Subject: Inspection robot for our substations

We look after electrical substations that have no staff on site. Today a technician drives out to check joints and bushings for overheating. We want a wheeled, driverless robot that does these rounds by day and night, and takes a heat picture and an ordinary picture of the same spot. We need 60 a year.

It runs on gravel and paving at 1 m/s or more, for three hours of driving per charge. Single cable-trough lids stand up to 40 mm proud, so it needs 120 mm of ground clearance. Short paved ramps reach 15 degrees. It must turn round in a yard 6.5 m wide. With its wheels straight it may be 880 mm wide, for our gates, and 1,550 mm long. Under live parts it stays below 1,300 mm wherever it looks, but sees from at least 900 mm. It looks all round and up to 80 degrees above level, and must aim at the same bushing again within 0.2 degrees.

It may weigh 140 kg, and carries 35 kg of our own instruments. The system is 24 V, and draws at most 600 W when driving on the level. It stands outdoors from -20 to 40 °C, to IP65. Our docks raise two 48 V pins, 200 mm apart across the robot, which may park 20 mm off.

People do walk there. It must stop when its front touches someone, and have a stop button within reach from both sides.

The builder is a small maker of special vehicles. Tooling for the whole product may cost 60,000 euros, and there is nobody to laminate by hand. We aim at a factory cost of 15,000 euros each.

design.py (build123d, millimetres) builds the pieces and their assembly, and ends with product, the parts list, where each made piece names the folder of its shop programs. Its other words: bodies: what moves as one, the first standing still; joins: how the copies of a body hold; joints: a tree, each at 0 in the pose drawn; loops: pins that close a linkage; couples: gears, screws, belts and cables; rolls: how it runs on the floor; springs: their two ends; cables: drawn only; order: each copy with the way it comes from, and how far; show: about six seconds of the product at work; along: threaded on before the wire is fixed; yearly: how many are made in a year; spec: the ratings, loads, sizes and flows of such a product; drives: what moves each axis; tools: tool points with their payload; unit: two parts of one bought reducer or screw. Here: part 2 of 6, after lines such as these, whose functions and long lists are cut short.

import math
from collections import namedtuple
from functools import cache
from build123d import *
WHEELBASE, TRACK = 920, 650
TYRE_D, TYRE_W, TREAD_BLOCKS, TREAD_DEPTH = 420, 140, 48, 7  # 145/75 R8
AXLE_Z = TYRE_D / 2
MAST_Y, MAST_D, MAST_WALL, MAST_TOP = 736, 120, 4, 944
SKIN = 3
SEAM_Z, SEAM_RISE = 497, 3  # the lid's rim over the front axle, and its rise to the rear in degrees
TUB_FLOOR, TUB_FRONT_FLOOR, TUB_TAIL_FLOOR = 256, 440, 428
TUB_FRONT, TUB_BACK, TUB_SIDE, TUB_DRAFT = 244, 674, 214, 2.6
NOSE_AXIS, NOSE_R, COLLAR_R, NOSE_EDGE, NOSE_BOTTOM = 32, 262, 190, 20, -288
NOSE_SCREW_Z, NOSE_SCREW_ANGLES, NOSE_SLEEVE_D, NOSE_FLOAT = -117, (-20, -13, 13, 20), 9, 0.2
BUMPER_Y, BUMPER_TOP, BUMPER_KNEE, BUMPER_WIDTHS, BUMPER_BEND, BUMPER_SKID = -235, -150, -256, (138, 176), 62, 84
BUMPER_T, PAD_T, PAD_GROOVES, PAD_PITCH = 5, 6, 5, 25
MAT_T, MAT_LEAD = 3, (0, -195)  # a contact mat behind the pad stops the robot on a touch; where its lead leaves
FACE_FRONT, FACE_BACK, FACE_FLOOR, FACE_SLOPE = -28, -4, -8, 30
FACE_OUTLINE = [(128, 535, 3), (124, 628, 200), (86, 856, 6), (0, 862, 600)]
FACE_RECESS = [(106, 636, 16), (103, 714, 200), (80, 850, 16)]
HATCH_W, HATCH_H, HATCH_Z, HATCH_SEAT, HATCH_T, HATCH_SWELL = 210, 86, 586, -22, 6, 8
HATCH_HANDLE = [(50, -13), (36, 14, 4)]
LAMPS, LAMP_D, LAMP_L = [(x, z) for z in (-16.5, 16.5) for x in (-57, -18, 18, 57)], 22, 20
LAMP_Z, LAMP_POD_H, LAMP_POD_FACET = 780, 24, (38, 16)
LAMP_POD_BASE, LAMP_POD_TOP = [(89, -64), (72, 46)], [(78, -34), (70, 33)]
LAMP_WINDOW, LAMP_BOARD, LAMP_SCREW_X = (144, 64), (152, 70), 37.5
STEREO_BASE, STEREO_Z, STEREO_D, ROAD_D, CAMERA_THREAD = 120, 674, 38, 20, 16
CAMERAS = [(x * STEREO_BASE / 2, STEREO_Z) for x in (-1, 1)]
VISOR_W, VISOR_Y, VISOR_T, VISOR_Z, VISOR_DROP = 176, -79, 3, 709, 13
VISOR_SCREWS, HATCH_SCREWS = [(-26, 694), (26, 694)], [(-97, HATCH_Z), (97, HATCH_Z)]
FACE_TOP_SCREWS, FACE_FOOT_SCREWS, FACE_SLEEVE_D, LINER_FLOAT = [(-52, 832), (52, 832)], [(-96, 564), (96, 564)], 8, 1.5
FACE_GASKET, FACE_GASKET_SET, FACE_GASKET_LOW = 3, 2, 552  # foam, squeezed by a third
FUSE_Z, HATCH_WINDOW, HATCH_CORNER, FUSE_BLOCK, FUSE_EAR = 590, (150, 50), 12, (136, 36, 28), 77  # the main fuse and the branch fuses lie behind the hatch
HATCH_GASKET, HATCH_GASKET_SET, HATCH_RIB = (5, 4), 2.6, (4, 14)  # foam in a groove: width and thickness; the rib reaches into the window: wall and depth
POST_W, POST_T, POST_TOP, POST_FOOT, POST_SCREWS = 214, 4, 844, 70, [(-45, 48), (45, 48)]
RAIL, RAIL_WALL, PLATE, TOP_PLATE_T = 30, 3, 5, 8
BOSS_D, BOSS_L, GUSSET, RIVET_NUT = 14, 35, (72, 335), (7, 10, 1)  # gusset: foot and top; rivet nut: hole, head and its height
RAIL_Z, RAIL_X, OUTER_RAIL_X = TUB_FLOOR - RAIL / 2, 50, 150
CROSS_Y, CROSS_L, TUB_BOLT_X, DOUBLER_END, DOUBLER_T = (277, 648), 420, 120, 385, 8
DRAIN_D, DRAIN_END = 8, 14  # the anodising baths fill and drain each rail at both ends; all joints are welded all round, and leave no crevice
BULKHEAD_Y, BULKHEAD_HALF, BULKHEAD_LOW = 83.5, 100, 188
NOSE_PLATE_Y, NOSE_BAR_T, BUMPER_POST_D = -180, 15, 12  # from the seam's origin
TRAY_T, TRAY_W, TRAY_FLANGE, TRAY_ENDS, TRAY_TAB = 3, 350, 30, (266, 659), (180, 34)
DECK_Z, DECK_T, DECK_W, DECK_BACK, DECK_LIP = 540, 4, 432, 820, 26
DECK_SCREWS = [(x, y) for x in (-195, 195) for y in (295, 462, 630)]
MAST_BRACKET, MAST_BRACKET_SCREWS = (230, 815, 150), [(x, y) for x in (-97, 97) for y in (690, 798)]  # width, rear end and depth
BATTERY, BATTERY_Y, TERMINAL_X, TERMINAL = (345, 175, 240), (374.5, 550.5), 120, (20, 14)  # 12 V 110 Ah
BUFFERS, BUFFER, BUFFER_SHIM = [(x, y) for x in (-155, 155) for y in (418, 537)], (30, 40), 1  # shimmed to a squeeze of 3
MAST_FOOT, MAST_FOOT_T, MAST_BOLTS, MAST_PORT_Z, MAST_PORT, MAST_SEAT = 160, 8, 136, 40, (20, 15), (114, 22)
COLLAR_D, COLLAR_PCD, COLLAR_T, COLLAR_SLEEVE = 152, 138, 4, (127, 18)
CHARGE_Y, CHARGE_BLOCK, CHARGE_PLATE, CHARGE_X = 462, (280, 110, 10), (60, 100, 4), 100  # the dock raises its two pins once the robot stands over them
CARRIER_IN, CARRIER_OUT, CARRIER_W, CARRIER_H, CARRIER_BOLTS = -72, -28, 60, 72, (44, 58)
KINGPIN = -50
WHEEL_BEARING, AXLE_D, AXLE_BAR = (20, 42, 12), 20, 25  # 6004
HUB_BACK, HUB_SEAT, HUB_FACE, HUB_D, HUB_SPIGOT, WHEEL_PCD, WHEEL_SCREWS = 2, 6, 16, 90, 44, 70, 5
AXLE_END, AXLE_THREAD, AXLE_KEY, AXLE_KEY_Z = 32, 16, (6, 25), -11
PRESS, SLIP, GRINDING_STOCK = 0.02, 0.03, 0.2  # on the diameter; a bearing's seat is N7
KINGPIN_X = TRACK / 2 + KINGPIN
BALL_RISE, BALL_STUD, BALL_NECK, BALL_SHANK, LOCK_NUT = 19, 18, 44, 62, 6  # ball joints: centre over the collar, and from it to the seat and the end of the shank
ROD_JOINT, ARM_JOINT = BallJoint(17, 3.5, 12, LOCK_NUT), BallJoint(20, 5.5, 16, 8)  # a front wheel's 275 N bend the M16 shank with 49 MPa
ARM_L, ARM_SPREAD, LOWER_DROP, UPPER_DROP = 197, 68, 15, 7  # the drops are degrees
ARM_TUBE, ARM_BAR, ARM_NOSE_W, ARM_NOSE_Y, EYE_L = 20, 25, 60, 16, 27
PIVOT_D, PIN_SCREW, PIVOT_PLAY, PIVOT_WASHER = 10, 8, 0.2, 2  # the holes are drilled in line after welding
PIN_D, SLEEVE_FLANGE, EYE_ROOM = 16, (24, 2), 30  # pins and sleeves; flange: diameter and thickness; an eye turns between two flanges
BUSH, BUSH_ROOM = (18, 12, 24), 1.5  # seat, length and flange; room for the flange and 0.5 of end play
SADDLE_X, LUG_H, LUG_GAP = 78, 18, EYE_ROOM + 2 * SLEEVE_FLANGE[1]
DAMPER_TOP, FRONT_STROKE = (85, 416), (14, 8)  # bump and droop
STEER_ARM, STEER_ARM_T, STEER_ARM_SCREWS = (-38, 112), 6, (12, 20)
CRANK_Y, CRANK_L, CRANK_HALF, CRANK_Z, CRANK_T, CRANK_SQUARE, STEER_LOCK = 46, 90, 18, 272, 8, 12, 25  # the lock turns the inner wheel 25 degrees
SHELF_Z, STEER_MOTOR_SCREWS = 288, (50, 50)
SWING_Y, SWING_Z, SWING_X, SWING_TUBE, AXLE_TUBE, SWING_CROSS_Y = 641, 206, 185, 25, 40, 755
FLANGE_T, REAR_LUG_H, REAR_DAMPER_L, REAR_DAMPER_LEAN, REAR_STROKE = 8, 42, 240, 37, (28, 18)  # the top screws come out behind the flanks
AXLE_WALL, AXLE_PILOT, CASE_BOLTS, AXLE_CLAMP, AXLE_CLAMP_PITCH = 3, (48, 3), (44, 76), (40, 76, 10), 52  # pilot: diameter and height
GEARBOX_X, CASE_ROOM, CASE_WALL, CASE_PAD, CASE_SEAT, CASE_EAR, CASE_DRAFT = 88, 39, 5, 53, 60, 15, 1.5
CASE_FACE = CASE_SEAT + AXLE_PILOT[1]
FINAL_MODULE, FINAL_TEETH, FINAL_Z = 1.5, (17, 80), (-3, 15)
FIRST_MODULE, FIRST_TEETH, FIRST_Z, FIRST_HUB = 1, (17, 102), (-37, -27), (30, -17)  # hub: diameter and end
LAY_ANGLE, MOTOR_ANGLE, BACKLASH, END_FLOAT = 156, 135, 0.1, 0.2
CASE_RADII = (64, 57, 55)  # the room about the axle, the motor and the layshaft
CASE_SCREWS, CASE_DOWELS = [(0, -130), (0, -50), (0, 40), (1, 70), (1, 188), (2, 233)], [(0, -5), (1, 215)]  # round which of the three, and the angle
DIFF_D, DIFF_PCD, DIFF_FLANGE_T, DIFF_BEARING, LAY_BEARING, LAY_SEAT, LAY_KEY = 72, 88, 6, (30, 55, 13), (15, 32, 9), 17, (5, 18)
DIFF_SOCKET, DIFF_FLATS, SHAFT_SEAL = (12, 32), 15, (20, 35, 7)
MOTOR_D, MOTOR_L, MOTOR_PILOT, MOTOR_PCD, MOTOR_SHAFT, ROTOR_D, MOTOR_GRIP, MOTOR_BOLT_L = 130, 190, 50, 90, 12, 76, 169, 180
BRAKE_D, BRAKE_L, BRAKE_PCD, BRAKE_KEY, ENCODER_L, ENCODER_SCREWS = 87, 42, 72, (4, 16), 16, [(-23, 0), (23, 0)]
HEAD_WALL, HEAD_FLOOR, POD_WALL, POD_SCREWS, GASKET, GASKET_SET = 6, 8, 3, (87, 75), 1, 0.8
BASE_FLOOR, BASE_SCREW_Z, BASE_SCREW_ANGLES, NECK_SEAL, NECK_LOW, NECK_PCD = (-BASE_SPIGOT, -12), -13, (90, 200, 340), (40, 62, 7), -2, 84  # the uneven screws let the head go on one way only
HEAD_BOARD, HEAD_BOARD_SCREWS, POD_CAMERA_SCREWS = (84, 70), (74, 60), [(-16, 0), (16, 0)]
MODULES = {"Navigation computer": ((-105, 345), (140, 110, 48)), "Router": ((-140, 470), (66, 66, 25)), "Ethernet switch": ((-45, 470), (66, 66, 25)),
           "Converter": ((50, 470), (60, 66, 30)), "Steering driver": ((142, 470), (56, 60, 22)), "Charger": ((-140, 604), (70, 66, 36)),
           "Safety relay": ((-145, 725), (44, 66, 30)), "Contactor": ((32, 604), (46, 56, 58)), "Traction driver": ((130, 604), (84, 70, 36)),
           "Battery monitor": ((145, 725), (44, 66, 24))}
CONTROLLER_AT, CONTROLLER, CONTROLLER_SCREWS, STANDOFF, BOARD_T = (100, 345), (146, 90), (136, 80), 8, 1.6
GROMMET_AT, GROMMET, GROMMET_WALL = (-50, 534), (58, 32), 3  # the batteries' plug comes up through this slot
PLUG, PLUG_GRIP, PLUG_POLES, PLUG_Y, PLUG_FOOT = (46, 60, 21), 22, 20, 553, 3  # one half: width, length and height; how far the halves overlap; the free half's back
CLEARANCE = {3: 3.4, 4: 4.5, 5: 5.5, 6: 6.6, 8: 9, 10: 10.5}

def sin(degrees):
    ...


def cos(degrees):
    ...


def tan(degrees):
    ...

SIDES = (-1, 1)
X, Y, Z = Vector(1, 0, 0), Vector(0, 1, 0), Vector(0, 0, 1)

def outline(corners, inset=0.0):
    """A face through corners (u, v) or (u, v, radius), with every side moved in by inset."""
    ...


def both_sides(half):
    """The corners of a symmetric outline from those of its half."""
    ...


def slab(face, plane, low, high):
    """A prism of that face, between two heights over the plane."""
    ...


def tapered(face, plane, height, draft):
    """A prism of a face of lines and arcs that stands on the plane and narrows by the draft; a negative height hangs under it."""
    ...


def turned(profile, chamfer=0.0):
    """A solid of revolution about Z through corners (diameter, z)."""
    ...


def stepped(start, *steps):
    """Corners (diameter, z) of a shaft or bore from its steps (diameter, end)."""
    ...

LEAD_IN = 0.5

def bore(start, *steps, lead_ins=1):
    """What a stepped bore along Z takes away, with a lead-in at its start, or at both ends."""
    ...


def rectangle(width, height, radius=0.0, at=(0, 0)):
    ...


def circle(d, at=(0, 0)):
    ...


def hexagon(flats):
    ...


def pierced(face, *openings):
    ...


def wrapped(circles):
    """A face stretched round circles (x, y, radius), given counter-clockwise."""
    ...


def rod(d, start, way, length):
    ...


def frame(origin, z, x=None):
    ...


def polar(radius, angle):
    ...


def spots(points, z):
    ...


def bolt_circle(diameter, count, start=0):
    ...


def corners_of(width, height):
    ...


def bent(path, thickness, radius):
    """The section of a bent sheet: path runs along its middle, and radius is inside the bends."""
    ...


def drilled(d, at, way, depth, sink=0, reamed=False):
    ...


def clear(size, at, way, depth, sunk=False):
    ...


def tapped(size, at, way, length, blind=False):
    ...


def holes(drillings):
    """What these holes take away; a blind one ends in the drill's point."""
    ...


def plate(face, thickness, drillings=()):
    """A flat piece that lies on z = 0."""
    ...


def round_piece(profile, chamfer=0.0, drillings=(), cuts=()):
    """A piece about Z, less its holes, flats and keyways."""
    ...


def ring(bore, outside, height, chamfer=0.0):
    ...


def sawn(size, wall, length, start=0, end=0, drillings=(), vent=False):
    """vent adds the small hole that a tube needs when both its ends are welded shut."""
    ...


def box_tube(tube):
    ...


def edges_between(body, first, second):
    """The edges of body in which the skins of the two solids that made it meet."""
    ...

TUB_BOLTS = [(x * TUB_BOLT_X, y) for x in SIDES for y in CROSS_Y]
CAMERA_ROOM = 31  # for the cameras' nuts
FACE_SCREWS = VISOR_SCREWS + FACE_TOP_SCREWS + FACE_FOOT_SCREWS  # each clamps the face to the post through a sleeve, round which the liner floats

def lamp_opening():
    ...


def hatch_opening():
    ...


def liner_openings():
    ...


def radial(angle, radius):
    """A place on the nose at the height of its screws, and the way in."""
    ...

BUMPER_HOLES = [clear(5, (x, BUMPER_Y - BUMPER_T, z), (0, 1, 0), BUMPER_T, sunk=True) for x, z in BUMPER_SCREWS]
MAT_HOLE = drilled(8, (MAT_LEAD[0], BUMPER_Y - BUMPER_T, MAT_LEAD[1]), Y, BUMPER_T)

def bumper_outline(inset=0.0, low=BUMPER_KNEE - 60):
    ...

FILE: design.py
def make_bumper_plate():
    y = BUMPER_Y - BUMPER_T / 2
    with BuildPart() as plate:
        add(slab(bent([(y, BUMPER_TOP + 5), (y, BUMPER_KNEE), (y + BUMPER_SKID * sin(BUMPER_BEND), BUMPER_KNEE - BUMPER_SKID * cos(BUMPER_BEND))], BUMPER_T, 8), Plane.YZ, -100, 100))
        add(slab(bumper_outline(), Plane.XZ, 100, 300), mode=Mode.INTERSECT)
        add(holes([*BUMPER_HOLES, MAT_HOLE]), mode=Mode.SUBTRACT)
    return plate.part


def make_contact_mat():
    return plate(bumper_outline(low=0), MAT_T)


def make_bumper_pad():
    length = BUMPER_TOP - BUMPER_KNEE - 22
    with BuildPart() as pad:
        add(tapered(bumper_outline(low=0), Plane.XY, PAD_T, 5))
        for k in range(PAD_GROOVES):
            groove = outline([(*c, 2.9) for c in both_sides([(3.5, -length / 2), (3.5, length / 2)])]).moved(Pos((k - PAD_GROOVES // 2) * PAD_PITCH, (BUMPER_TOP + BUMPER_KNEE) / 2 + 2))
            add(tapered(groove, Plane.XY.offset(PAD_T), -PAD_T / 2, 15), mode=Mode.SUBTRACT)
    return pad.part


# ================================================================ Sensor face; its pieces lie with the front up
FRONT_UP = Rot(90, 0, 0)  # stands such a piece up, facing forward
FACE_T, FACE_WEB, HATCH_WEB = FACE_BACK - FACE_FRONT, FACE_BACK - FACE_FLOOR, FACE_BACK - HATCH_SEAT
FACE_TOP_HOLES = [clear(4, at, -Z, FACE_WEB) for at in spots(FACE_TOP_SCREWS, FACE_WEB)]
FACE_FOOT_SUNK = 0.4  # these heads lie so far under the hatch's seat
FACE_FOOT_HOLES = [h._replace(sink=round(h.sink + 2 * FACE_FOOT_SUNK, 1)) for h in [clear(4, at, -Z, HATCH_WEB, sunk=True) for at in spots(FACE_FOOT_SCREWS, HATCH_WEB)]]
FACE_HOLES = [*[clear(4, at, -Z, FACE_WEB) for at in spots(VISOR_SCREWS, FACE_WEB)], *FACE_TOP_HOLES, *FACE_FOOT_HOLES, *[tapped(4, at, -Z, 12, blind=True) for at in spots(HATCH_SCREWS, HATCH_WEB)],
              *[drilled(CAMERA_THREAD + 0.3, at, -Z, FACE_WEB) for at in spots(CAMERAS, FACE_WEB)]]


def make_sensor_face():
    foot = FACE_OUTLINE[0][1]
    with BuildPart() as face:
        with BuildSketch():
            add(outline(both_sides(FACE_OUTLINE)))
        extrude(amount=FACE_T)
        add(tapered(outline(both_sides(FACE_RECESS)), Plane.XY.offset(FACE_T), FACE_WEB - FACE_T, FACE_SLOPE), mode=Mode.SUBTRACT)
        with BuildSketch(Plane.XY.offset(HATCH_WEB)):
            add(rectangle(HATCH_W + 1, HATCH_H + 1, 6.5, (0, HATCH_Z)))
        extrude(amount=FACE_T, mode=Mode.SUBTRACT)
        with BuildSketch():
            add(rectangle(*LAMP_WINDOW, 12, (0, LAMP_Z)))
            add(hatch_opening())
        extrude(amount=FACE_T, mode=Mode.SUBTRACT)
        split(bisect_by=Plane((0, foot, FACE_T - 4), z_dir=(0, cos(FACE_SLOPE), sin(FACE_SLOPE))))  # clears the lid's ramp
        add(holes(FACE_HOLES), mode=Mode.SUBTRACT)
    return face.part


def make_face_gasket():
    sheet = (outline(both_sides(FACE_OUTLINE), 2) & outline(both_sides([(200, FACE_GASKET_LOW), (200, 900)]))).face()
    rooms = [*liner_openings().values(), *[circle(FACE_SLEEVE_D, at) for at in FACE_SCREWS]]
    return plate(pierced(sheet, *rooms), FACE_GASKET)


def lamp_pod_body(wall):
    half, sweep = LAMP_POD_FACET
    base, top = outline(both_sides(LAMP_POD_BASE), wall * 1.4), outline(both_sides(LAMP_POD_TOP), wall * 0.6)
    body = Solid.make_loft([(Pos(0, 0, FACE_WEB) * base).outer_wire(), (Pos(0, 0, FACE_WEB + LAMP_POD_H - wall) * top).outer_wire()], ruled=True)
    for side in SIDES:
        body = body.split(Plane((side * half, 0, FACE_WEB + LAMP_POD_H - wall), z_dir=(-side * sin(sweep), 0, -cos(sweep))))
    return body


def make_lamp_pod():
    """Its lamp tubes reach back through the face to the board, which clamps it there."""
    bosses = [(side * LAMP_SCREW_X, 0) for side in SIDES]
    with BuildPart() as pod:
        with BuildSketch():
            with Locations(LAMPS):
                Circle(LAMP_D / 2 + 2.2)
            with Locations(bosses):
                Circle(4)
        extrude(amount=FACE_WEB + LAMP_POD_H)
        add(lamp_pod_body(0) + slab(rectangle(*LAMP_WINDOW), Plane.XY, 0, FACE_WEB), mode=Mode.INTERSECT)
        add(lamp_pod_body(0) - lamp_pod_body(2.5))
        add(holes([*[drilled(LAMP_D + 0.4, at, Z, 40) for at in spots(LAMPS, 0)], *[drilled(2.3, at, Z, 12) for at in spots(bosses, 0)]]), mode=Mode.SUBTRACT)
    return pod.part


def round_window(inside, outside):
    """A band round the hatch's window, between two distances from its edge; the hatch's middle is the origin."""
    return pierced(*[rectangle(HATCH_WINDOW[0] + 2 * out, HATCH_WINDOW[1] + 2 * out, HATCH_CORNER + out, (0, FUSE_Z - HATCH_Z)) for out in (outside, inside)])


def make_hatch():
    """Its screws draw it down flat on its seat. The gasket pushes back with 120 N, which bow the ribbed section (50 000 mm4) by 0.17, of 1.4 of squeeze."""
    handle = outline(both_sides(HATCH_HANDLE))
    with BuildPart() as hatch:
        with BuildSketch():
            RectangleRounded(HATCH_W, HATCH_H, 6)
        extrude(amount=HATCH_T)
        with BuildSketch(Plane.XY.offset(HATCH_T)):
            Rectangle(HATCH_W - 28, HATCH_H - 6)
        with BuildSketch(Plane.XY.offset(HATCH_T + HATCH_SWELL)):
            with Locations((0, 2)):
                Rectangle(HATCH_W - 64, HATCH_H - 44)
        loft(ruled=True)
        with BuildSketch(Plane.XY.offset(HATCH_T + HATCH_SWELL)):
            add(handle)
            add(outline(both_sides(HATCH_HANDLE), 8).moved(Pos(0, -8.1)), mode=Mode.SUBTRACT)
        extrude(amount=7)
        extrude(round_window(-0.5 - HATCH_RIB[0], -0.5), amount=-HATCH_RIB[1])
        extrude(round_window(1, HATCH_GASKET[0] + 2), amount=HATCH_GASKET_SET, mode=Mode.SUBTRACT)
        add(holes([clear(4, (x, z - HATCH_Z, HATCH_T), -Z, HATCH_T) for x, z in HATCH_SCREWS]), mode=Mode.SUBTRACT)
    return hatch.part


def make_hatch_gasket():
    """Soft closed-cell EPDM sponge, 0.06 MPa at its squeeze of 35%."""
    return plate(round_window(1.5, HATCH_GASKET[0] + 1.5), HATCH_GASKET[1])


VISOR_HOLES = [clear(4, (x, FACE_FLOOR - VISOR_T, z), Y, VISOR_T) for x, z in VISOR_SCREWS]


def make_visor():
    z, back, tab = VISOR_Z - VISOR_T / 2, FACE_FLOOR - 3 * VISOR_T, (STEREO_BASE - STEREO_D) / 2 - 3
    wing = [(VISOR_W / 2, z - VISOR_DROP), (VISOR_W / 2 - VISOR_DROP / tan(60), z)]
    with BuildPart() as visor:
        add(slab(bent([(-x, h) for x, h in wing] + wing[::-1], VISOR_T, VISOR_T), Plane.XZ, -back, -VISOR_Y))
        add(slab(bent([(back - 5, z), (FACE_FLOOR - VISOR_T / 2, z), (FACE_FLOOR - VISOR_T / 2, STEREO_Z + ROAD_D / 2 + 2)], VISOR_T, VISOR_T), Plane.YZ, -tab, tab))
        add(holes(VISOR_HOLES), mode=Mode.SUBTRACT)
    return visor.part


POST_Y, POST_Z = FACE_BACK + SKIN, TUB_FRONT_FLOOR + SKIN
FUSE_SCREWS = [(side * FUSE_EAR, FUSE_Z) for side in SIDES]
POST_HOLES = [*[tapped(4, (x, POST_Y, z), Y, POST_T) for x, z in FACE_SCREWS + FUSE_SCREWS], *[drilled(CAMERA_ROOM, (x, POST_Y, z), Y, POST_T) for x, z in CAMERAS],
              *[clear(6, at, -Z, POST_T) for at in spots(POST_SCREWS, POST_Z + POST_T)]]


def make_sensor_post():
    with BuildPart() as post:
        with BuildSketch(Plane.YZ):
            add(bent([(POST_Y + POST_T / 2, POST_TOP), (POST_Y + POST_T / 2, POST_Z + POST_T / 2), (POST_FOOT, POST_Z + POST_T / 2)], POST_T, 6))
        extrude(amount=POST_W / 2, both=True)
        with BuildSketch(Plane.XZ):
            add([lamp_opening(), rectangle(FUSE_BLOCK[0] + 1, FUSE_BLOCK[1] + 1, 2, (0, FUSE_Z)), rectangle(POST_W - 70, 70, 20, (0, POST_Z + 65))])
            add([outline([(side * POST_W / 2, POST_TOP - 40), (side * POST_W / 2, POST_TOP), (side * (POST_W / 2 - 12), POST_TOP)]) for side in SIDES])  # clears the hood
        extrude(amount=10, both=True, mode=Mode.SUBTRACT)
        add(holes(POST_HOLES), mode=Mode.SUBTRACT)
    return post.part


def circuit_board(size, screws):
    return plate(rectangle(*size, 3), BOARD_T, board_holes(screws))


def board_holes(screws):
    return [drilled(3.2, at, -Z, BOARD_T) for at in spots(screws, BOARD_T)]


LAMP_BOARD_SCREWS = [(side * LAMP_SCREW_X, 0) for side in SIDES]


def make_lamp_board():
    return circuit_board(LAMP_BOARD, LAMP_BOARD_SCREWS)


def make_head_board():
    return circuit_board(HEAD_BOARD, corners_of(*HEAD_BOARD_SCREWS))


def make_controller_board():
    return circuit_board(CONTROLLER, corners_of(*CONTROLLER_SCREWS))


def make_tyre():
    """145/75 R8 block-tread tyre, about Z."""
    crown, half = TYRE_D / 2, TYRE_W / 2
    base = crown - TREAD_DEPTH
    with BuildPart() as tyre:
        with BuildSketch(Plane.XZ):
            outer = [(base, 41), (base - 5, half - 12), (base - 14, half - 6), (base - 34, half - 3), (146, half + 2, 50), (118, 55, 10), (113, 44), (101.6, 44)]
            inner = [(101.6, 36), (117, 36), (124, 49), (148, half - 6), (base - 17, half - 13), (base - 7, 40)]
            add(outline([*outer, *inner, *[(c[0], -c[1], *c[2:]) for c in (outer + inner)[::-1]]][: len(outer) + len(inner)] + [(c[0], -c[1], *c[2:]) for c in (outer + inner)[::-1]]))
        revolve(axis=Axis.Z)
        chevron = outline([(-11, -11), (0, -6), (11, -11), (11, 9), (0, 14), (-11, 9)])
        block = lambda z, turn, top: Rot(0, 0, turn * 360 / TREAD_BLOCKS) * slab(chevron, Plane((0, 0, z), x_dir=(0, 0, 1), z_dir=(1, 0, 0)), base - 2, top)
        lug = [(base - 4, 43), (crown - 4, 43), (crown - 8, half - 7), (crown - 18, half - 1), (crown - 38, half - 1), (crown - 38, half - 5), (base - 14, half - 9)]
        row = [block(0, 0, crown - 0.4), *[block(way * 27, 0.5, crown - 1.5) for way in SIDES], *[slab(outline([(r, way * z) for r, z in lug]), Plane.XZ, -8.5, 8.5) for way in SIDES]]
        add([Rot(0, 0, k * 360 / TREAD_BLOCKS) * b for k in range(TREAD_BLOCKS) for b in row])
    return tyre.part


# ================================================================ Frame, battery tray, deck and mast
def arm_frame(side, drop, ball_z):
    """A wishbone: its origin on the pivot, X out to the ball joint."""
    return frame((side * (KINGPIN_X - ARM_L * cos(drop)), 0, ball_z + ARM_L * sin(drop)), (side * sin(drop), 0, cos(drop)), (side * cos(drop), 0, -sin(drop)))


CARRIER_TOP = AXLE_Z + CARRIER_H / 2
LOWER_BALL_Z, UPPER_BALL_Z = CARRIER_TOP - CARRIER_H - BALL_RISE, CARRIER_TOP + STEER_ARM_T + BALL_RISE
LOWER_ARM = {side: arm_frame(side, LOWER_DROP, LOWER_BALL_Z) for side in SIDES}
UPPER_ARM = {side: arm_frame(side, UPPER_DROP, UPPER_BALL_Z) for side in SIDES}
REAR_FOOT = (WHEELBASE, AXLE_Z + AXLE_TUBE / 2 + REAR_LUG_H)
REAR_TOP = (REAR_FOOT[0] - REAR_DAMPER_L * sin(REAR_DAMPER_LEAN), REAR_FOOT[1] + REAR_DAMPER_L * cos(REAR_DAMPER_LEAN))
NOSE_PLATE_BACK = lambda z: NOSE_PLATE_Y / cos(SEAM_RISE) + (SEAM_Z - z) * tan(SEAM_RISE)
RAIL_FRONT, TOWER_TOP = NOSE_PLATE_BACK(RAIL_Z), TUB_FRONT_FLOOR - TOP_PLATE_T
CHARGE_SCREWS = corners_of(2 * RAIL_X, CHARGE_BLOCK[1] - 30)

FRONT_RAIL_L, MAIN_RAIL_L = CROSS_Y[0] - RAIL / 2 - RAIL_FRONT, CROSS_Y[1] - CROSS_Y[0] - RAIL


def drains(length, across):
    """A hole through both side walls near each end of a rail, where bending leaves them unstressed."""
    return [drilled(DRAIN_D, X * x - across * RAIL / 2, across, RAIL) for x in (DRAIN_END, length - DRAIN_END)]


FRONT_RAIL = sawn(RAIL, RAIL_WALL, FRONT_RAIL_L, -SEAM_RISE, drillings=drains(FRONT_RAIL_L, Z), vent=True)
MAIN_RAIL = sawn(RAIL, RAIL_WALL, MAIN_RAIL_L, drillings=[*drains(MAIN_RAIL_L, Y), *[drilled(RIVET_NUT[0], (CHARGE_Y - CROSS_Y[0] - RAIL / 2 + y, 0, -RAIL / 2), Z, RAIL_WALL) for _, y in CHARGE_SCREWS[:2]]])
CROSS_MEMBER = sawn(RAIL, RAIL_WALL, CROSS_L, drillings=[drilled(BOSS_D + 0.2, (CROSS_L / 2 + side * TUB_BOLT_X, 0, RAIL / 2), -Z, RAIL) for side in SIDES])


def make_front_rail():
    return box_tube(FRONT_RAIL)


def make_main_rail():
    return box_tube(MAIN_RAIL)


def make_rail_doubler():
    """A web on edge that runs on under the cross member, so that the front axle's 148 N m leave 10 MPa in the rails' welds."""
    front, top = BULKHEAD_Y + PLATE, RAIL_Z - RAIL / 2
    return plate(outline([(front, BULKHEAD_LOW), (DOUBLER_END - 2 * RAIL, BULKHEAD_LOW, 30), (DOUBLER_END, top - 6, 2), (DOUBLER_END, top), (front, top)]), DOUBLER_T)


def make_cross_member():
    return box_tube(CROSS_MEMBER)


BOSS_HOLES = [tapped(6, (0, 0, BOSS_L), -Z, 16, blind=True)]


def make_frame_boss():
    """Welded through the frame, so that the screws over the tub's floors clamp metal and let no water in."""
    return plate(circle(BOSS_D), BOSS_L, BOSS_HOLES)


def make_nose_gusset():
    (foot, top), start = GUSSET, NOSE_PLATE_BACK(TUB_FLOOR)
    return plate(outline([(start, TUB_FLOOR), (start + foot, TUB_FLOOR), (start + foot, TUB_FLOOR + 6, 2), (NOSE_PLATE_BACK(top) + 6, top, 2), (NOSE_PLATE_BACK(top), top)]), PLATE)


def pivot_holes(points, screw=PIVOT_D):
    return [drilled(screw + PIVOT_PLAY, at, -Z, PLATE) for at in spots(points, PLATE)]


BULKHEAD_HOLES = pivot_holes([(arm.position.X, arm.position.Z) for arm in (*LOWER_ARM.values(), *UPPER_ARM.values())], PIN_SCREW)


def make_bulkhead():
    rails = [rectangle(RAIL + 0.4, RAIL + 0.4, RAIL_WALL, (side * RAIL_X, RAIL_Z)) for side in SIDES]
    crank_slot, window = rectangle(150, 21, 5, (0, CRANK_Z + 0.5)), rectangle(140, 96, 20, (0, TOWER_TOP - 68))  # at full lock a finger has 26 beside the crank
    access = [circle(17, (side * DAMPER_TOP[0], DAMPER_TOP[1])) for side in SIDES]  # the dampers' screws go in through these
    return plate(pierced(rectangle(2 * BULKHEAD_HALF, TOWER_TOP - BULKHEAD_LOW, 6, (0, (TOWER_TOP + BULKHEAD_LOW) / 2)), *rails, *access, crank_slot, window), PLATE, BULKHEAD_HOLES)


TOP_PLATE_HOLES = [drilled(BOSS_D + 0.2, at, -Z, TOP_PLATE_T) for at in spots(POST_SCREWS, TOP_PLATE_T)]


def make_top_plate():
    return plate(pierced(rectangle(2 * BULKHEAD_HALF, 2 * (BULKHEAD_Y + 2 * PLATE), 6), rectangle(140, 40, 12, (0, -52))), TOP_PLATE_T, TOP_PLATE_HOLES)


BRIDGE_HOLES = pivot_holes([(side * DAMPER_TOP[0], DAMPER_TOP[1]) for side in SIDES])


def make_damper_bridge():
    return plate(outline(both_sides([(BULKHEAD_HALF, DAMPER_TOP[1] - 15, 14), (BULKHEAD_HALF, TOWER_TOP)])), PLATE, BRIDGE_HOLES)


SHELF_HOLES = [clear(6, (x, CRANK_Y + y, 0), Z, PLATE) for x, y in corners_of(*STEER_MOTOR_SCREWS)]


def make_steering_shelf():
    return plate(pierced(rectangle(100, 2 * BULKHEAD_Y), circle(28, (0, CRANK_Y)), rectangle(60, 60, 12, (0, -35))), PLATE, SHELF_HOLES)


def make_nose_plate():
    top = NOSE_SCREW_Z + NOSE_BAR_T
    return plate(pierced(outline(both_sides([(68, -265, 3), (68, -225), (62, -160), (94, top - 30), (94, top, 6)])), rectangle(56, 110, 14, (0, -200))), PLATE)


NOSE_BAR_HOLES = [tapped(6, Vector(radial(a, NOSE_R - SKIN)[0]) + Z * (NOSE_BAR_T / 2 - NOSE_SCREW_Z), radial(a, NOSE_R)[1], 15, blind=True) for a in NOSE_SCREW_ANGLES]


def make_nose_bar():
    back, half = NOSE_PLATE_Y - PLATE, radial(NOSE_SCREW_ANGLES[-1] + 2, NOSE_R - SKIN)[0][0]
    with BuildPart() as bar:
        with BuildSketch():
            add(circle(2 * (NOSE_R - SKIN), (0, NOSE_AXIS)))
            add(rectangle(2 * round(half), 100, at=(0, back - 50)), mode=Mode.INTERSECT)
        extrude(amount=NOSE_BAR_T)
        add(holes(NOSE_BAR_HOLES), mode=Mode.SUBTRACT)
    return bar.part


BUMPER_POST_L = NOSE_PLATE_Y - PLATE - BUMPER_Y
BUMPER_POST_HOLES = [tapped(5, (0, 0, BUMPER_POST_L), -Z, 14, blind=True)]


def make_bumper_post():
    return plate(circle(BUMPER_POST_D), BUMPER_POST_L, BUMPER_POST_HOLES)


TOWER_BACK = 738  # the brake swings past it
TOWER_HOLES = pivot_holes([(SWING_Y, SWING_Z), REAR_TOP])


def make_tower_plate():
    """Carries the swing arm's pivot and the top of its damper; it is notched for the cross member."""
    (y, z), back, under = REAR_TOP, CROSS_Y[1] + RAIL / 2, RAIL_Z - RAIL / 2
    corners = [(SWING_Y - 16, SWING_Z - 16, 12), (back + 30, SWING_Z - 16, 30), (TOWER_BACK, 250, 30), (TOWER_BACK, 370, 60), (y + 19, z + 5, 14), (y - 8, z + 22, 14), (TUB_BACK + 18, 390, 60),
               (TUB_BACK + 18, TUB_FLOOR - 4, 4), (back, TUB_FLOOR - 4), (back, under), (SWING_Y - 16, under)]
    return plate(outline(corners), PLATE, TOWER_HOLES)


TRAY_Z = TUB_FLOOR + SKIN
BATTERY_Z = TRAY_Z + TRAY_T
TRAY_HOLES = [*[clear(6, at, -Z, TRAY_T) for at in spots(TUB_BOLTS, BATTERY_Z)], *[drilled(6.4, at, -Z, TRAY_T) for at in spots(DECK_SCREWS, DECK_Z)]]  # for M5 clinch nuts


def make_battery_tray():
    half, z = (TRAY_W + TRAY_T) / 2, TRAY_Z + TRAY_T / 2
    wall = [(half, z), (half, DECK_Z - TRAY_T / 2), (half + TRAY_FLANGE, DECK_Z - TRAY_T / 2)]
    front, back = BATTERY_Y[0] - BATTERY[1] / 2 - 5, BATTERY_Y[1] + BATTERY[1] / 2 + 5
    with BuildPart() as tray:
        add(slab(bent([(-x, h) for x, h in wall[::-1]] + wall, TRAY_T, 4), Plane.XZ, -TRAY_ENDS[1], -TRAY_ENDS[0]))
        with BuildSketch(Plane.XY.offset(TRAY_Z)):  # room for the end tabs, and a window under each battery
            for y in (front - 10, back + 10):
                add(rectangle(TRAY_TAB[0] + 8, 40, 1.5, (0, y)))
            for y in BATTERY_Y:
                add(rectangle(TRAY_W - 110, 90, 20, (0, y)))
        extrude(amount=TRAY_T, mode=Mode.SUBTRACT)
        for end, way in ((front, 1), (back, -1)):
            add(slab(bent([(end, z + TRAY_TAB[1]), (end, z), (end + way * 20, z)], TRAY_T, 4), Plane.YZ, -TRAY_TAB[0] / 2, TRAY_TAB[0] / 2))
        with BuildSketch(Plane.YZ):
            for y in BATTERY_Y:
                add(rectangle(130, 190, 25, (y, (TRAY_Z + DECK_Z) / 2)))
        extrude(amount=TRAY_W, both=True, mode=Mode.SUBTRACT)
        add(holes(TRAY_HOLES), mode=Mode.SUBTRACT)
    return tray.part

def make_tray_end():
    """Welded across each end of the tray, which it braces with two diagonals."""
    width, height, bar = TRAY_W + 2 * TRAY_T + 10, DECK_Z - TRAY_Z, 40
    corners = [(x * (width - bar) / 2, y * (height - bar) / 2) for x, y in ((-1, -1), (1, -1), (1, 1), (-1, 1))]
    windows = [outline([(0, 0, 30), (*a, 30), (*b, 30)], bar / 2) for a, b in zip(corners, corners[1:] + corners[:1])]
    return plate(pierced(rectangle(width, height, 6), *windows), TRAY_T)


MAST_BRACKET_HOLES = [drilled(6.4, at, -Z, TRAY_T) for at in spots(MAST_BRACKET_SCREWS, DECK_Z)]  # for M5 clinch nuts


def make_mast_bracket():
    """Welded to the tray's rear end; it carries the deck under the mast."""
    (width, back, depth), front = MAST_BRACKET, TRAY_ENDS[1] + TRAY_T
    half, z = (width - TRAY_T) / 2, DECK_Z - TRAY_T / 2
    with BuildPart() as bracket:
        add(slab(bent([(-half, DECK_Z - depth), (-half, z), (half, z), (half, DECK_Z - depth)], TRAY_T, 4), Plane.XZ, -back, -front))
        add(slab(outline([(front + 20, DECK_Z - depth), (back, DECK_Z - depth), (back, DECK_Z - 25)]), Plane.YZ, -width, width), mode=Mode.SUBTRACT)
        with BuildSketch(Plane.XY.offset(DECK_Z)):  # room for the heads of the mast's screws
            add([rectangle(MAST_FOOT - 6, 60, 8, (0, MAST_Y + side * (MAST_BOLTS / 2))) for side in SIDES])
        extrude(amount=-TRAY_T, mode=Mode.SUBTRACT)
        add(holes(MAST_BRACKET_HOLES), mode=Mode.SUBTRACT)
    return bracket.part


DECK_TOP = DECK_Z + DECK_T
MODULE_EAR = 6
PLUG_L = 2 * PLUG[1] - PLUG_GRIP
SOCKET_SCREWS = [(side * (PLUG[0] / 2 + MODULE_EAR), PLUG_L - PLUG[1] / 2) for side in SIDES]
MODULE_SCREWS = [*[(x, y + side * (size[1] / 2 + MODULE_EAR)) for (x, y), size in MODULES.values() for side in SIDES], *[(GROMMET_AT[0] + x, PLUG_Y + y) for x, y in SOCKET_SCREWS]]
CONTROLLER_POSTS = [(CONTROLLER_AT[0] + x, CONTROLLER_AT[1] + y) for x, y in corners_of(*CONTROLLER_SCREWS)]
DECK_BOLT_HOLES = [clear(5, at, -Z, DECK_T) for at in spots(DECK_SCREWS + MAST_BRACKET_SCREWS, DECK_TOP)]
DECK_MAST_HOLES = [clear(6, (x, MAST_Y + y, DECK_Z), Z, DECK_T) for x, y in corners_of(MAST_BOLTS, MAST_BOLTS)]
DECK_HOLES = [*DECK_BOLT_HOLES, *DECK_MAST_HOLES, *[tapped(4, at, -Z, DECK_T) for at in spots(MODULE_SCREWS, DECK_TOP)], *[tapped(3, at, -Z, DECK_T) for at in spots(CONTROLLER_POSTS, DECK_TOP)],
              *[clear(8, at, -Z, DECK_T) for at in spots(BUFFERS, DECK_TOP)]]


def grommet_outline(out=0.0):
    return rectangle(GROMMET[0] + 2 * out, GROMMET[1] + 2 * out, 8 + out)


def make_deck():
    half, z = (DECK_W - DECK_T) / 2, DECK_Z + DECK_T / 2
    with BuildPart() as deck:
        add(slab(bent([(-half, z + DECK_LIP), (-half, z), (half, z), (half, z + DECK_LIP)], DECK_T, 5), Plane.XZ, -DECK_BACK, -TRAY_ENDS[0]))
        add(slab(bent([(DECK_BACK - 20, z), (DECK_BACK + 9, z), (DECK_BACK + 9, z + DECK_LIP)], DECK_T, 5), Plane.YZ, 34 - half, half - 34))  # stiffens it behind the mast
        add(rod(MAST_D - 20, (0, MAST_Y, DECK_Z), Z, DECK_T), mode=Mode.SUBTRACT)
        add(slab(grommet_outline(), Plane((*GROMMET_AT, DECK_Z)), 0, DECK_T), mode=Mode.SUBTRACT)
        add(holes(DECK_HOLES), mode=Mode.SUBTRACT)
    return deck.part


MAST_LOW = DECK_TOP + MAST_FOOT_T
MAST_L = MAST_TOP - MAST_LOW
MAST_SCREW_HOLES = [clear(4, (*polar(MAST_D / 2, a), MAST_L + BASE_SCREW_Z), (*polar(-1, a), 0), (MAST_D - MAST_SEAT[0]) / 2 + 0.5, sunk=True) for a in BASE_SCREW_ANGLES]
MAST_HOLES = [*MAST_SCREW_HOLES, drilled(MAST_PORT[0], (0, -MAST_D / 2, MAST_PORT_Z), Y, MAST_WALL + 1.5)]
MAST_FOOT_HOLES = [tapped(6, at, -Z, MAST_FOOT_T) for at in spots(corners_of(MAST_BOLTS, MAST_BOLTS), MAST_FOOT_T)]
MAST_RING_HOLES = [tapped(4, at, -Z, PLATE) for at in spots(bolt_circle(COLLAR_PCD, 4, 45), PLATE)]
COLLAR_HOLES = [clear(4, at, -Z, COLLAR_T, sunk=True) for at in spots(bolt_circle(COLLAR_PCD, 4, 45), COLLAR_T)]


def make_mast():
    """Its mouth is bored for the head's spigot, with a long lead-in for the O-ring."""
    (seat, depth), inside = MAST_SEAT, MAST_D - 2 * MAST_WALL
    return round_piece([(inside, 0), (MAST_D, 0), (MAST_D, MAST_L), (seat + 2, MAST_L), (seat, MAST_L - 2.5), (seat, MAST_L - depth), (inside, MAST_L - depth)], drillings=MAST_HOLES)


def make_mast_foot():
    return plate(pierced(rectangle(MAST_FOOT, MAST_FOOT, 12), circle(MAST_D - 20)), MAST_FOOT_T, MAST_FOOT_HOLES)


def make_mast_ring():
    """The lid is clamped between this ring and the collar."""
    return plate(pierced(circle(COLLAR_D), circle(MAST_D + 0.4)), PLATE, MAST_RING_HOLES)


def make_collar_gasket():
    return plate(pierced(circle(COLLAR_D), circle(MAST_D + 4), *[circle(CLEARANCE[4], at) for at in bolt_circle(COLLAR_PCD, 4, 45)]), GASKET)


def make_mast_collar():
    return round_piece([(MAST_D + 2, 0), *stepped(0, (COLLAR_D, COLLAR_T), COLLAR_SLEEVE), (MAST_D + 2, COLLAR_SLEEVE[1])], 0.8, COLLAR_HOLES)


CHARGE_STUDS = [(0, side * (CHARGE_PLATE[1] / 2 - 15)) for side in SIDES]
CHARGE_PLATE_HOLES = [clear(4, at, Z, CHARGE_PLATE[2], sunk=True) for at in spots(CHARGE_STUDS, 0)]
CHARGE_BLOCK_HOLES = [*[clear(5, at, Z, CHARGE_BLOCK[2]) for at in spots(CHARGE_SCREWS, 0)], *[drilled(8.2, (side * CHARGE_X, y, 0), Z, CHARGE_BLOCK[2]) for side in SIDES for _, y in CHARGE_STUDS]]


def make_charge_block():
    return plate(rectangle(*CHARGE_BLOCK[:2], 8), CHARGE_BLOCK[2], CHARGE_BLOCK_HOLES)


def make_charge_plate():
    return plate(rectangle(*CHARGE_PLATE[:2], 6), CHARGE_PLATE[2], CHARGE_PLATE_HOLES)


# ================================================================ Wheel ends: Z runs outward along the axle, Y is up
KINGPIN_HOLES = [tapped(10, (0, way * CARRIER_H / 2, KINGPIN), -Y * way, BALL_STUD + 1.5) for way in SIDES]
KNUCKLE_HOLES = [*KINGPIN_HOLES, *[tapped(6, (x, CARRIER_H / 2, KINGPIN + z), -Y, 12, blind=True) for x, z in corners_of(2 * STEER_ARM_SCREWS[1], 2 * STEER_ARM_SCREWS[0])]]
HOUSING_HOLES = [clear(6, at, -Z, CARRIER_OUT - CARRIER_IN - AXLE_PILOT[1]) for at in spots(corners_of(*CARRIER_BOLTS), CARRIER_OUT)]
SPACER_L = CARRIER_OUT - CARRIER_IN - 2 * WHEEL_BEARING[2]
WHEEL_SEAT, CARRIER_BORE = (WHEEL_BEARING[1] - PRESS, WHEEL_BEARING[2]), WHEEL_BEARING[1] - 6


def round_pilot():
    """What is milled away round the pilot of an axle tube's flange; the seat is on z = 0."""
    diameter, height = AXLE_PILOT[0] - SLIP, AXLE_PILOT[1]
    return turned([(diameter, 0), (2.6 * diameter, 0), (2.6 * diameter, height), (diameter - 2 * LEAD_IN, height), (diameter, height - LEAD_IN)])


def carrier(drillings, cuts=()):
    seat, width = WHEEL_SEAT
    with BuildPart() as block:
        with BuildSketch(Plane.XY.offset(CARRIER_IN)):
            RectangleRounded(CARRIER_W, CARRIER_H, 4)
        extrude(amount=CARRIER_OUT - CARRIER_IN)
        add(bore(CARRIER_IN, (seat, CARRIER_IN + width), (CARRIER_BORE, CARRIER_OUT - width), (seat, CARRIER_OUT), lead_ins=2), mode=Mode.SUBTRACT)
        add([*holes(drillings), *cuts], mode=Mode.SUBTRACT)
    return block.part


def make_knuckle():
    return carrier(KNUCKLE_HOLES)


def make_bearing_housing():
    return carrier(HOUSING_HOLES, [frame((0, 0, CARRIER_IN + AXLE_PILOT[1]), -Z) * round_pilot()])


def make_bearing_spacer():
    return ring(AXLE_D + 0.2, AXLE_BAR + 1, SPACER_L, 0.4)


AXLE_RELIEF = (AXLE_THREAD - 3, HUB_SEAT + 2)
AXLE_STEPS = [(AXLE_BAR, CARRIER_IN), (AXLE_D, HUB_SEAT - 2), AXLE_RELIEF, (AXLE_THREAD, AXLE_END)]


def key_seat(diameter, key, z):
    """The seat of a DIN 6885 A key on +X."""
    width, length = key
    return slab(wrapped([(0, z - (length - width) / 2, width / 2), (0, z + (length - width) / 2, width / 2)]), Plane.YZ, diameter / 2 - (width + 1) / 2, diameter)


def keyway_top(diameter, key):
    return diameter / 2 + key[0] / 2 - 0.2


def keyway(diameter, key, low, high):
    return slab(rectangle(keyway_top(diameter, key), key[0], at=(keyway_top(diameter, key) / 2, 0)), Plane.XY, low, high)


def axle(start, *steps, cuts=()):
    return round_piece([(0, start), *stepped(start, *steps, *AXLE_STEPS), (0, AXLE_END)], 0.7, cuts=[key_seat(AXLE_D, AXLE_KEY, AXLE_KEY_Z), *cuts])


def make_stub_axle():
    return axle(CARRIER_IN - 6)


def half_shaft_end(side):
    return side * GEARBOX_X + DIFF_SOCKET[0] + 1 - TRACK / 2


def half_shaft(side):
    """Its inner end has two flats for the differential's side gear."""
    start = half_shaft_end(side)
    flats = [slab(rectangle(10, 30, at=(way * (DIFF_FLATS / 2 + 5), 0)), Plane.XY, start, start + DIFF_SOCKET[1] - DIFF_SOCKET[0]) for way in SIDES]
    return axle(start, (AXLE_D, start + CASE_FACE - DIFF_SOCKET[0] + 1), cuts=flats)


def make_left_half_shaft():
    return half_shaft(1)


def make_right_half_shaft():
    return half_shaft(-1)


WHEEL_STUDS = bolt_circle(WHEEL_PCD, WHEEL_SCREWS, 36)
HUB_HOLES = [tapped(8, at, -Z, HUB_FACE - HUB_BACK) for at in spots(WHEEL_STUDS, HUB_FACE)]


def make_hub():
    """Its barrel covers the outer bearing, and throws off the spray."""
    outside = stepped(CARRIER_OUT, (AXLE_BAR + 3, CARRIER_OUT + 1.5), (WHEEL_BEARING[1] + 2, HUB_BACK), (HUB_D, HUB_FACE), (HUB_SPIGOT - 0.1, HUB_FACE + 8))
    inside = stepped(CARRIER_OUT, (AXLE_D + SLIP, HUB_SEAT), (HUB_SPIGOT - 6, HUB_FACE + 8))
    return round_piece(outside + inside[::-1], 0.5, HUB_HOLES, [keyway(AXLE_D, AXLE_KEY, CARRIER_OUT, HUB_SEAT)])


# ================================================================ Wishbones, steering and swing arm
ARM_NOSE_X = ARM_L - BALL_NECK - ARM_BAR  # the back of the nose block
LEG_RUN, LEG_FALL = ARM_NOSE_X - ARM_BAR / 2, ARM_SPREAD - ARM_NOSE_Y
LEG_ANGLE = math.degrees(math.atan2(LEG_FALL, LEG_RUN))
ARM_LEG = sawn(ARM_TUBE, 2, math.hypot(LEG_RUN, LEG_FALL), -LEG_ANGLE, -LEG_ANGLE, vent=True)
EYE_HOLES = [drilled(BUSH[0], (0, 0, EYE_L), -Z, EYE_L, BUSH[0] + 1, reamed=True)]
ARM_NOSE_HOLES = [tapped(ARM_JOINT.shank, (ARM_BAR / 2, 0, ARM_NOSE_W / 2), -X, ARM_BAR)]


def make_arm_leg():
    return box_tube(ARM_LEG)


def make_pivot_eye():
    return plate(rectangle(ARM_BAR, ARM_BAR), EYE_L, EYE_HOLES)


# The bushes turn on these pins and sleeves. Each fork is welded 0.3 wide, so that they slide in; the screws draw it shut, as drawn
PIN_L, PIN_EDGE = 2 * BULKHEAD_Y, 0.3
PIN_HOLES = [tapped(PIN_SCREW, (0, 0, z), Z * way, 22, blind=True) for z, way in ((0, 1), (PIN_L, -1))]


def make_wishbone_pin(drillings=PIN_HOLES):
    """A short screw holds each end, so that the arm comes out sideways with the body left on."""
    return round_piece([(0, 0), (PIN_D, 0), (PIN_D, PIN_L), (0, PIN_L)], PIN_EDGE, drillings)


def make_swing_sleeve():
    """Two meet in the middle of an eye. The screw's 12 kN press their flanges on the fork with 36 MPa, and their ends on each other with 127."""
    inside = PIVOT_D + PIVOT_PLAY
    return round_piece([(inside, 0), *stepped(0, SLEEVE_FLANGE, (PIN_D, LUG_GAP / 2)), (inside, LUG_GAP / 2)], PIN_EDGE)


def make_arm_nose():
    return plate(rectangle(ARM_BAR, ARM_BAR), ARM_NOSE_W, ARM_NOSE_HOLES)


def make_saddle():
    over_leg = lambda x: (round(ARM_SPREAD - (x - ARM_BAR / 2) * tan(LEG_ANGLE)) + 4, x - SADDLE_X, 3)
    return plate(outline(both_sides([over_leg(SADDLE_X - 21), over_leg(SADDLE_X + 21)])), PLATE)


def lug_holes(height):
    return pivot_holes([(0, height)])


def damper_lug(height):
    return plate(outline(both_sides([(15, 0), (12, height + 13, 11)])), PLATE, lug_holes(height))


def make_front_lug():
    return damper_lug(LUG_H)


def make_rear_lug():
    return damper_lug(REAR_LUG_H)


STEER_ARM_BOLTS = [(side * STEER_ARM_SCREWS[0], STEER_ARM_SCREWS[1]) for side in SIDES]
STEER_ARM_HOLES = [*[clear(10, at, -Z, STEER_ARM_T) for at in spots([(0, 0), STEER_ARM], STEER_ARM_T)], *[clear(6, at, -Z, STEER_ARM_T) for at in spots(STEER_ARM_BOLTS, STEER_ARM_T)]]


def make_steering_arm():
    return plate(wrapped([(0, 0, 15), (*STEER_ARM_BOLTS[1], 10), (*STEER_ARM, 14), (*STEER_ARM_BOLTS[0], 13)]), STEER_ARM_T, STEER_ARM_HOLES)


CRANK_HOLES = [tapped(10, (side * CRANK_HALF, CRANK_L, CRANK_T), -Z, CRANK_T) for side in SIDES]


def make_steering_crank():
    side = CRANK_SQUARE + SLIP
    return plate(pierced(wrapped([(0, 0, 17), (CRANK_HALF, CRANK_L, 13), (-CRANK_HALF, CRANK_L, 13)]), rectangle(side, side)), CRANK_T, CRANK_HOLES)


def tie_rod_ends(side):
    return Vector(side * CRANK_HALF, CRANK_Y + CRANK_L, CRANK_Z + CRANK_T + BALL_RISE), Vector(side * (KINGPIN_X + STEER_ARM[0]), STEER_ARM[1], UPPER_BALL_Z)


TIE_ROD_SPAN, TIE_ROD_HEX = (tie_rod_ends(1)[1] - tie_rod_ends(1)[0]).length, 17
TIE_ROD_L = TIE_ROD_SPAN - 2 * BALL_NECK
TIE_ROD_HOLES = [tapped(12, (0, 0, 0), Z, 26, blind=True), tapped(12, (0, 0, TIE_ROD_L), -Z, 26, blind=True)]


def make_tie_rod():
    return plate(hexagon(TIE_ROD_HEX), TIE_ROD_L, TIE_ROD_HOLES)


HOUSING_X = TRACK / 2 + CARRIER_IN + AXLE_PILOT[1]
SWING_LEG = sawn(SWING_TUBE, 2, WHEELBASE - AXLE_TUBE / 2 - AXLE_CLAMP[2] - SWING_Y - ARM_BAR / 2, vent=True)
SWING_CROSS = sawn(SWING_TUBE, 2, 2 * SWING_X - SWING_TUBE, vent=True)
AXLE_TUBES = {side: sawn(AXLE_TUBE, AXLE_WALL, HOUSING_X - side * GEARBOX_X - CASE_SEAT - 2 * FLANGE_T) for side in SIDES}
FLANGE_RECESS = (AXLE_PILOT[0], AXLE_PILOT[1] + 0.5)
FLANGE_HOLES = [clear(6, at, -Z, FLANGE_T) for at in spots(corners_of(*CASE_BOLTS), FLANGE_T)]
HOUSING_FLANGE_HOLES = [tapped(6, at, Z, FLANGE_T) for at in spots(corners_of(*CARRIER_BOLTS[::-1]), 0)]
CLAMP_SPOTS = spots([(0, side * AXLE_CLAMP_PITCH / 2) for side in SIDES], AXLE_CLAMP[2])
AXLE_SEAT_HOLES, AXLE_CLAMP_HOLES = [[hole(10, at, -Z, AXLE_CLAMP[2]) for at in CLAMP_SPOTS] for hole in (tapped, clear)]


def make_swing_leg():
    return box_tube(SWING_LEG)


def make_swing_cross_tube():
    return box_tube(SWING_CROSS)


def make_left_axle_tube():
    return box_tube(AXLE_TUBES[1])


def make_right_axle_tube():
    return box_tube(AXLE_TUBES[-1])


def flange_outline(bolts):
    return pierced(rectangle(bolts[0] + 18, bolts[1] + 18, 8), circle(AXLE_TUBE - 2 * AXLE_WALL))


def tube_flange(bolts, drillings):
    """Both flanges of an axle tube are faced on z = 0 and recessed for their pilots in line, after welding."""
    with BuildPart() as flange:
        with BuildSketch():
            add(flange_outline(bolts))
        extrude(amount=FLANGE_T)
        add([bore(0, FLANGE_RECESS), *holes(drillings)], mode=Mode.SUBTRACT)
    return flange.part


def make_axle_flange():
    return tube_flange(CASE_BOLTS, FLANGE_HOLES)


def make_housing_flange():
    """It lies crosswise, so that a driver passes over it to the gearbox's screws."""
    return tube_flange(CARRIER_BOLTS[::-1], HOUSING_FLANGE_HOLES)


def make_axle_seat():
    """Ends a leg of the swing arm; the finished axle is clamped to it, wherever the legs stand."""
    return plate(rectangle(*AXLE_CLAMP[:2], 5), AXLE_CLAMP[2], AXLE_SEAT_HOLES)


def make_axle_clamp():
    return plate(rectangle(*AXLE_CLAMP[:2], 5), AXLE_CLAMP[2], AXLE_CLAMP_HOLES)


# ================================================================ Gearbox: Z runs to the left along the axle, X to the rear
LAYSHAFT_AT = polar(FINAL_MODULE * sum(FINAL_TEETH) / 2, LAY_ANGLE)
MOTOR_AT = tuple(Vector(*LAYSHAFT_AT) + Vector(*polar(FIRST_MODULE * sum(FIRST_TEETH) / 2, MOTOR_ANGLE)))[:2]
GEAR_RATIO = FINAL_TEETH[1] / FINAL_TEETH[0] * FIRST_TEETH[1] / FIRST_TEETH[0]
CASE_CIRCLES = [(*at, r) for at, r in zip([(0, 0), MOTOR_AT, LAYSHAFT_AT], CASE_RADII)]
EAR_R, MOTOR_PAD = 8, MOTOR_PCD / 2 + 7


def on_case(side, at):
    """A place in the plan of a half; the right half is drawn turned over."""
    return (side * at[0], *at[1:])


def ear(side, which, angle, out=CASE_WALL + 7.5):
    x, y, r = CASE_CIRCLES[which]
    return on_case(side, (x + polar(r + out, angle)[0], y + polar(r + out, angle)[1]))


def case_plan(side, grow):
    return wrapped([on_case(side, (x, y, r + grow)) for x, y, r in CASE_CIRCLES][::side])


def case_axle_pad():
    return rectangle(CASE_BOLTS[0] + 18, CASE_BOLTS[1] + 18, 10)


def case_room(side):
    room = tapered(case_plan(side, 0), Plane.XY, CASE_ROOM, CASE_DRAFT)
    return room.fillet(3, room.faces().sort_by(Axis.Z)[-1].edges())


@cache
def case_casting(side, stock=0.0, cored=True):
    """A half of the gear case as cast, its joint face on z = 0; stock is left on the faces to be machined."""
    top = CASE_ROOM + CASE_WALL
    pads = [(wrapped([on_case(side, (*MOTOR_AT, MOTOR_PAD)), on_case(side, (*LAYSHAFT_AT, 23))]) if side < 0 else circle(46, LAYSHAFT_AT), CASE_PAD + stock * (side < 0)),
            (case_axle_pad(), CASE_FACE + stock)]
    wall = tapered(case_plan(side, CASE_WALL), Plane.XY, top, CASE_DRAFT)
    ears = [tapered(wrapped([(*ear(side, *place, -3), EAR_R + 4), (*ear(side, *place), EAR_R)]), Plane.XY, CASE_EAR, CASE_DRAFT) for place in CASE_SCREWS + CASE_DOWELS]
    ears = [lug.fillet(1.5, lug.faces().sort_by(Axis.Z)[-1].edges()) for lug in ears]
    with BuildPart() as casting:
        add([wall, *ears])
        fillet([e for e in edges_between(casting.part, wall, Compound(ears)) if e.center().Z > 1], 2)
        fillet(casting.faces().sort_by(Axis.Z)[-1].edges(), 5)
        for pad, height in pads:
            add(tapered(pad, Plane.XY.offset(top), height - top, 3))
        fillet([e for w in casting.faces().filter_by_position(Axis.Z, top - 0.01, top + 0.01).filter_by(Plane.XY)[0].inner_wires() for e in w.edges()], 3)
        if cored:
            add(case_room(side), mode=Mode.SUBTRACT)
        if stock:
            extrude(casting.faces().sort_by(Axis.Z)[0], amount=stock)
    return casting.part


CASE_SCREW_SEAT = CASE_EAR - 1.5
MOTOR_BOLTS, BRAKE_BOLTS = bolt_circle(MOTOR_PCD, 4), bolt_circle(BRAKE_PCD, 3, 45)
CASE_BOLT_HOLES = [clear(6, (*ear(1, *place), CASE_SCREW_SEAT), -Z, CASE_SCREW_SEAT) for place in CASE_SCREWS]
MOTOR_HOLES = [tapped(6, (*on_case(-1, (MOTOR_AT[0] + x, MOTOR_AT[1] + y)), CASE_PAD), -Z, CASE_PAD - CASE_ROOM) for x, y in MOTOR_BOLTS]


def case_holes(side):
    joint = [*CASE_BOLT_HOLES, *[drilled(11, (*ear(1, *place), CASE_EAR), -Z, CASE_EAR - CASE_SCREW_SEAT) for place in CASE_SCREWS]] if side > 0 else [*MOTOR_HOLES, *[tapped(6, (*ear(-1, *place), 0), Z, CASE_EAR) for place in CASE_SCREWS]]
    return [*joint, *[drilled(6 + SLIP * (side > 0), (*ear(side, *place), 0), Z, CASE_EAR, reamed=True) for place in CASE_DOWELS], *[tapped(6, at, -Z, 13.5, blind=True) for at in spots(corners_of(*CASE_BOLTS), CASE_SEAT)]]


LAY_BORE = LAY_BEARING[1] + PRESS  # within H7: the layshaft comes with its bearings on, and their outer rings slide in, so that no press goes through the balls
